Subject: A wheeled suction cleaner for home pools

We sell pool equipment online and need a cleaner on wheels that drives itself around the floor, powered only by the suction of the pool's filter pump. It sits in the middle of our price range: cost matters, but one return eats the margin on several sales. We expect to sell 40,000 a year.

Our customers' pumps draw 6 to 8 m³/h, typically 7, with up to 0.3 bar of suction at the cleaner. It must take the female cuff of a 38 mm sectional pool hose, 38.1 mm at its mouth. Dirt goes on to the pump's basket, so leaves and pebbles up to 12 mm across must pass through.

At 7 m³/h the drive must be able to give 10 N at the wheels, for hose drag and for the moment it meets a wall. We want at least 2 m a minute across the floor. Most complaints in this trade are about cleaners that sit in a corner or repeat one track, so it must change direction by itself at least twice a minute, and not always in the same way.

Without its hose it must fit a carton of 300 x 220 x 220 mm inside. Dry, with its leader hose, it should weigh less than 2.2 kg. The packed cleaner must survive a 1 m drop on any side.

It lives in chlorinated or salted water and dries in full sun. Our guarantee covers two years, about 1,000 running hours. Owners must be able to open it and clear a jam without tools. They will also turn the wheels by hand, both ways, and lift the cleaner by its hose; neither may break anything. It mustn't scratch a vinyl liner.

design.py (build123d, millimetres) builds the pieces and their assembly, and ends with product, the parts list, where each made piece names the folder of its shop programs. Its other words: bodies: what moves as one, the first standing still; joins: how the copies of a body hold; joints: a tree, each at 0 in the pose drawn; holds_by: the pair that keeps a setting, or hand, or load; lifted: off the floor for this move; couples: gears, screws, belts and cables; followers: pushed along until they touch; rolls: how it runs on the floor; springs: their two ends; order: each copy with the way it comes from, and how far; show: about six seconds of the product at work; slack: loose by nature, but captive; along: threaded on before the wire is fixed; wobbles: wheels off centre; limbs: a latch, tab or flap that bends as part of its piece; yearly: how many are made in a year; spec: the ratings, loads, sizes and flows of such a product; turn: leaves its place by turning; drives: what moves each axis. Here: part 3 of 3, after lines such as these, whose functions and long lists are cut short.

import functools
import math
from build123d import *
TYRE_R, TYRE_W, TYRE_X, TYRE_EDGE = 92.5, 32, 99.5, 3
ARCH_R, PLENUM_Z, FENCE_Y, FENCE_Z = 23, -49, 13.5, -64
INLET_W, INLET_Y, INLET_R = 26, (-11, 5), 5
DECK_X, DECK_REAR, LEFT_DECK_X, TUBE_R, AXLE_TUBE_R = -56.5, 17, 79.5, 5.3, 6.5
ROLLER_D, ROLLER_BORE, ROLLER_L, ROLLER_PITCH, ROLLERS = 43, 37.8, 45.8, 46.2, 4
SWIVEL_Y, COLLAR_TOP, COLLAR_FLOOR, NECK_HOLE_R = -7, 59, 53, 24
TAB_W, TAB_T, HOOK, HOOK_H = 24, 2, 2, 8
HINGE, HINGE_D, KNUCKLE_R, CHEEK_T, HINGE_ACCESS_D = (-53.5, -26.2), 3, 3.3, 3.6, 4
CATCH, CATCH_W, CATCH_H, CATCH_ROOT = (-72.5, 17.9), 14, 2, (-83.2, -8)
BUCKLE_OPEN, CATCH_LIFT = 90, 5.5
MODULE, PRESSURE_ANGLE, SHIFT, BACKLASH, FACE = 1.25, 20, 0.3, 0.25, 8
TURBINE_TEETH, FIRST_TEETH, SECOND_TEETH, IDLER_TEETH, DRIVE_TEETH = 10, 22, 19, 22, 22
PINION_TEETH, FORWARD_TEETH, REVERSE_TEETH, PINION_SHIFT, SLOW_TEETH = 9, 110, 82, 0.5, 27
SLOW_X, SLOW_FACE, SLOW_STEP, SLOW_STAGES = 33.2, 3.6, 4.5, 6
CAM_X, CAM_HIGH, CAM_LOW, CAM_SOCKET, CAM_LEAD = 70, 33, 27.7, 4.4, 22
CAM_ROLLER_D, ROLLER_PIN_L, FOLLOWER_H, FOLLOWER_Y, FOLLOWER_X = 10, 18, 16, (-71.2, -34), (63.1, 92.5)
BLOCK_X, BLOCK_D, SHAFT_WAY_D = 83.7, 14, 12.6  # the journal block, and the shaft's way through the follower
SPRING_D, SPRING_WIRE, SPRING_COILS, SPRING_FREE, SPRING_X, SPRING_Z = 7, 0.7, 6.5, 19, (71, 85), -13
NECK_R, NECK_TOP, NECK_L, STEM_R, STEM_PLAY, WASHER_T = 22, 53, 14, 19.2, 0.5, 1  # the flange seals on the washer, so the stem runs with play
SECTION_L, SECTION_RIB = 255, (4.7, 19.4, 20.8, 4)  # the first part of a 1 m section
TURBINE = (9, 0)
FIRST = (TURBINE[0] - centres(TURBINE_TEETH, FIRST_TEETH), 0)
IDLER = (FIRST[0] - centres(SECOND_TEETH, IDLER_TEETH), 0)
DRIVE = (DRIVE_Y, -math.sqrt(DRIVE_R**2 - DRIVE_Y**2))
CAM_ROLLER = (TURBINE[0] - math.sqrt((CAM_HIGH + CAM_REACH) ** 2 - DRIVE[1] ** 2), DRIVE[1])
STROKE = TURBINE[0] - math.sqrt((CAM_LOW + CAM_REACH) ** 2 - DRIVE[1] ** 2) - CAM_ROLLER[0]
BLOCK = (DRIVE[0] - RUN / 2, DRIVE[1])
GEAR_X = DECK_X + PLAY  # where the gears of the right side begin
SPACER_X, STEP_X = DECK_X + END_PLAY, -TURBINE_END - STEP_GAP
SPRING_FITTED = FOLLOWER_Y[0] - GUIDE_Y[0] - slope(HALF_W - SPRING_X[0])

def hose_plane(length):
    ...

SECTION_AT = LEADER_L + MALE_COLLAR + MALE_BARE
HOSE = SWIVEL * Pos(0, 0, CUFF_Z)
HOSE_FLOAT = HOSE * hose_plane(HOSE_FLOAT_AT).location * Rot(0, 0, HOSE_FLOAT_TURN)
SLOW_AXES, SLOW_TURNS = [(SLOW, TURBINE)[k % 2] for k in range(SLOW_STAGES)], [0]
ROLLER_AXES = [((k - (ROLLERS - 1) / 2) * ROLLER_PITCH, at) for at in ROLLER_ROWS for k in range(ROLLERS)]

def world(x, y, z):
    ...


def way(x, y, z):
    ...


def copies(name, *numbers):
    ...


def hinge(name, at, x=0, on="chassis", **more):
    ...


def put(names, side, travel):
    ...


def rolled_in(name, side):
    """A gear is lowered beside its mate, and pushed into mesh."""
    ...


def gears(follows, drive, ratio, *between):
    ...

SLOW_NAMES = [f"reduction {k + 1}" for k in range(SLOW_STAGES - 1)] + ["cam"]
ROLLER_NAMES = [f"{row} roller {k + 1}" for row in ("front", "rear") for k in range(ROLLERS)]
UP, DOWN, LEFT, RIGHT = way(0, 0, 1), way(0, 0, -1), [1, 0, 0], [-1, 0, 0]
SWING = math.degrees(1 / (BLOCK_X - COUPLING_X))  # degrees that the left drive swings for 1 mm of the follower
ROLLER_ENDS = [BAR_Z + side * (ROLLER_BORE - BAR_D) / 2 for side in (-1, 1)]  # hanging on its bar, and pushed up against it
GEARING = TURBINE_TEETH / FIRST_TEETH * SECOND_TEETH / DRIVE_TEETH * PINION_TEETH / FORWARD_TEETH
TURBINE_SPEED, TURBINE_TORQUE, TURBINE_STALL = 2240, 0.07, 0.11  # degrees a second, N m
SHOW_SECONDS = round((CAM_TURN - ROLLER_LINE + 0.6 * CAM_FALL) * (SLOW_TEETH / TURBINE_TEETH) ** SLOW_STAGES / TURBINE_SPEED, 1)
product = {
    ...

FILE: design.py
    "joins": [
        ["Buckle pin-1", "Buckle-1", "press"], ["Wear bar-1", "Chassis-1", "snap"], ["Drive bearing-1", "Chassis-1", "press"],
        *[[bar, "Chassis-1", "press"] for bar in copies("Roller bar", 1, 2)],
        *[[f"Hub sleeve-{n}", f"Hub-{n}", "press"] for n in (1, 2)],
        *[[insert, "Chassis-1", "press"] for insert in copies("Insert", 1, 2)],
        ["Turbine half-1", "Turbine half-2", "press"],
        ["Roller pin-1", "Follower-1", "press"],
        *[[f"Tyre-{n}", f"Wheel-{n}", "press"] for n in (1, 2)],
        *[[f"Bearing outer ring-{n}", f"Wheel-{(n + 1) // 2}", "press"] for n in (1, 2, 3, 4)],
        ["Swivel collar-1", "Swivel-1", "snap"], ["Leader hose-1", "Swivel-1", "press"], ["Hose section-1", "Leader hose-1", "press"], ["Hose float-1", "Hose section-1", "clamp"],
    ],
    "joints": [
        hinge("turbine", TURBINE),
        hinge("spacer", TURBINE, GEAR_X + FACE),
        hinge("stepped gear", FIRST, STEP_X),
        hinge("idler", IDLER, GEAR_X + FACE),
        hinge("drive shaft", DRIVE, DECK_X),
        hinge("left wheel", (0, 0), TYRE_X + TYRE_W / 2),
        hinge("right wheel", (0, 0), -TYRE_X - TYRE_W / 2),
        *[hinge(name, SLOW_AXES[k], SLOW_X + (k + 1) * SLOW_STEP) for k, name in enumerate(SLOW_NAMES)],
        {"name": "steering", "type": "slide", "on": "chassis", "moves": "steering", "at": world(FOLLOWER_X[1], *DRIVE), "axis": way(0, 1, 0), "range": [0, STROKE]},
        hinge("cam roller", CAM_ROLLER, CAM_X + FACE / 2, "steering"),
        {"name": "shaft swing", "type": "hinge", "on": "steering", "moves": "shaft swing", "at": world(BLOCK_X, *BLOCK), "axis": UP, "range": [0, STROKE * SWING]},
        hinge("left drive", DRIVE, BLOCK_X, "shaft swing"),
        *[{"name": name, "type": "turn-slide", "on": "chassis", "moves": name, "at": world(x, *at), "axis": UP, "about": LEFT, "range": {"slide": [end - at[1] for end in ROLLER_ENDS]}, "slack": True, "holds_by": "load", "lifted": True} for name, (x, at) in zip(ROLLER_NAMES, ROLLER_AXES)],
        {"name": "swivel", "type": "hinge", "on": "chassis", "moves": "swivel", "at": [0, SWIVEL_Y, TYRE_R + NECK_TOP], "axis": [0, 0, 1]},
        hinge("buckle", HINGE, range=[0, BUCKLE_OPEN], after={"buckle catch": CATCH_LIFT}, holds_by=["Buckle-1", "Top cover-1"]),  # shut, its barb holds it; open, it hangs
    ],
    "limbs": [{"name": "buckle catch", "of": "Buckle-1", "box": [[-30, -90, CATCH_ROOT[1]], [30, -55, 40]], "at": world(0, *CATCH_ROOT), "axis": [1, 0, 0], "range": [0, CATCH_LIFT]}],
    "couples": [
        gears("stepped gear", "turbine", -TURBINE_TEETH / FIRST_TEETH, "Stepped gear-1", "Turbine half-2"),
        gears("idler", "stepped gear", -SECOND_TEETH / IDLER_TEETH, "Idler-1", "Stepped gear-1"),
        gears("drive shaft", "idler", -IDLER_TEETH / DRIVE_TEETH, "Right drive-1", "Idler-1"),
        gears("right wheel", "drive shaft", PINION_TEETH / FORWARD_TEETH, "Wheel-2", "Right drive-1"),
        gears("left drive", "drive shaft", 1, "Left drive-1", "Right drive-1"),
        gears("shaft swing", "steering", SWING, "Left drive-1", "Right drive-1"),
        gears("left wheel", "left drive", PINION_TEETH / FORWARD_TEETH, "Wheel-1", "Left drive-1"),
        *[gears(name, (["turbine"] + SLOW_NAMES)[k], -TURBINE_TEETH / SLOW_TEETH, f"Reduction gear-{k + 1}", f"Reduction gear-{k}" if k else "Turbine half-1") for k, name in enumerate(SLOW_NAMES)],
    ],
    "followers": [{"joint": "steering", "between": ["Cam roller-1", "Cam-1"], "toward": 1}],
    "springs": [{"copy": f"Follower spring-{k + 1}", "from": ["steering", world(x, FOLLOWER_Y[0], SPRING_Z)], "to": ["chassis", world(x, FOLLOWER_Y[0] - SPRING_FITTED, SPRING_Z)]} for k, x in enumerate(SPRING_X)],
    "rolls": {"along": [0, -1, 0], "wheels": [["left wheel", "Tyre-1"], ["right wheel", "Tyre-2"]], "driven_by": "right wheel", "wobbles": True},
    # There are no electrics and no cables: the pool's filter pump draws water through the inlet, the turbine and the hose.
    "drives": [{"joint": "turbine", "by": ["Turbine cover-1", "Turbine half-1"], "rated": TURBINE_TORQUE, "peak": TURBINE_STALL, "speed": TURBINE_SPEED, "brake": False}],
    "spec": {
        "grams": 1870,
        "flows": [{"of": "water", "bar": 0.3, "in": world(0, sum(INLET_Y) / 2, PLENUM_Z + 1), "out": list((HOSE * hose_plane(SECTION_AT + SECTION_L - 3).location).position), "bore": INLET_Y[1] - INLET_Y[0] - 1}],
        "work": [{"drive": "turbine", "by": "fluid", "out": "right wheel", "travel": 360 * GEARING, "newtons": 10 * TYRE_R, "rated": 1000 * TURBINE_TORQUE}],
    },
    "order": [
        {"put": ["Chassis-1"]},
        put(["Insert-1"], LEFT, 15), put(["Insert-2"], RIGHT, 15),
        put(["Wear bar-1"], DOWN, 30), put(["Body float-1"], UP, 40),
        put(copies("Skid", 1, 2), DOWN, 30), put(copies("Skid screw", 1, 2, 3, 4), DOWN, 15),
        put(copies("Roller", 1, 2, 3, 4), DOWN, 50), put(["Roller bar-1"], RIGHT, 200),
        put(copies("Roller", 5, 6, 7, 8), DOWN, 50), put(["Roller bar-2"], RIGHT, 200),
        put(copies("Bar clip", 1, 2), UP, 25),
        {"group": "turbine", "steps": [{"put": ["Turbine half-1"]}, put(["Turbine half-2"], RIGHT, 10)]}, put(["@turbine"], UP, 50),
        rolled_in("Stepped gear-1", -1), put(["Gear pin-1"], RIGHT, 80),
        rolled_in("Idler-1", -1), put(["Gear pin-2"], RIGHT, 80),
        # The reduction gears and the cam lie on their nest ribs, the spacer in its saddle and the turbine in its notches, each within the lead-in of its bore.
        *[rolled_in(f"Reduction gear-{n}", -1) for n in (1, 3, 5)], put(["Reduction pin-1"], LEFT, 80), put(copies("Pin screw", 2, 3, 4, 5), UP, 15),
        {"group": "follower", "steps": [{"put": ["Follower-1"]}, put(["Journal block-1"], UP, 20), put(["Cam roller-1"], UP, 20), put(["Roller pin-1"], RIGHT, 30), put(copies("Follower spring", 1, 2), way(0, -1, 0), 15)]},
        # The follower goes in with its springs slack, and is pushed forward. The plate then holds it, and the cam goes in unloaded, a low arc toward the roller.
        {"put": ["@follower"], "path": [way(0, SPRING_FREE - SPRING_FITTED, 0), way(40, 0, 0)]},
        put(["Follower plate-1"], LEFT, 20), put(copies("Plate screw", 1, 2), LEFT, 15),
        *[rolled_in(f"Reduction gear-{n}", 1) for n in (2, 4)],
        {"group": "cam", "steps": [{"put": ["Cam-1"]}, put(["Reduction gear-6"], RIGHT, 10)]}, rolled_in("@cam", 1),
        put(["Spacer-1"], UP, 20), put(["Turbine pin-1"], RIGHT, 200), put(["Pin screw-1"], UP, 15),
        {"put": ["Right drive-1"], "path": [way(55, 0, 0), way(0, 0, 50)]}, put(["Drive bearing-1"], RIGHT, 55), put(["Pin screw-6"], UP, 15),
        put(["Left drive-1"], LEFT, 145), put(["Shaft clip-1"], UP, 25),
        {"group": "turbine cover", "steps": [{"put": ["Swivel-1"]}, put(["Thrust washer-1"], [0, 0, -1], 25), put(["Turbine cover-1"], [0, 0, -1], 25), put(["Swivel collar-1"], [0, 0, -1], 60)]},
        put(["@turbine cover"], [0, 0, 1], 60),
        {"put": ["Top cover-1"], "path": [way(0, -HOOK - 0.1, 0), [0, 0, 120]]},
        {"put": ["Buckle-1"], "turn": {"at": world(0, *HINGE), "axis": [1, 0, 0], "angle": 40}, "path": [way(0, 0, -9), way(0, -60, 0)]}, put(["Buckle pin-1"], LEFT, 125),
        *[step for n, out, back in ((1, LEFT, RIGHT), (2, RIGHT, LEFT)) for step in (
            {"group": f"wheel {n}", "steps": [
                {"put": [f"Wheel-{n}"]}, put([f"Tyre-{n}"], out, 40),
                put([f"Bearing inner ring-{2 * n - 1}", f"Bearing outer ring-{2 * n - 1}"], back, 15), put([f"Bearing inner ring-{2 * n}", f"Bearing outer ring-{2 * n}"], out, 20),
                put([f"Hub-{n}"], out, 45), put([f"Hub sleeve-{n}"], out, 45)]},
            put([f"@wheel {n}"], out, 30), put([f"Hub screw-{n}"], out, 55))],
        put(["Leader hose-1"], [0, 0, 1], 30), put(["Hose section-1"], list(hose_plane(SECTION_AT).z_dir), 30),
        put(["Hose float-1"], list(-Plane(HOSE_FLOAT).x_dir), 60),
    ],
    "show": [{"move": {
        "turbine": -TURBINE_SPEED * SHOW_SECONDS, "swivel": 180,
        **{f"{name}.turn": TURBINE_SPEED * SHOW_SECONDS * GEARING * 2 * TYRE_R / ROLLER_D for name in ROLLER_NAMES},
    }, "seconds": SHOW_SECONDS, "steady": True}],
}
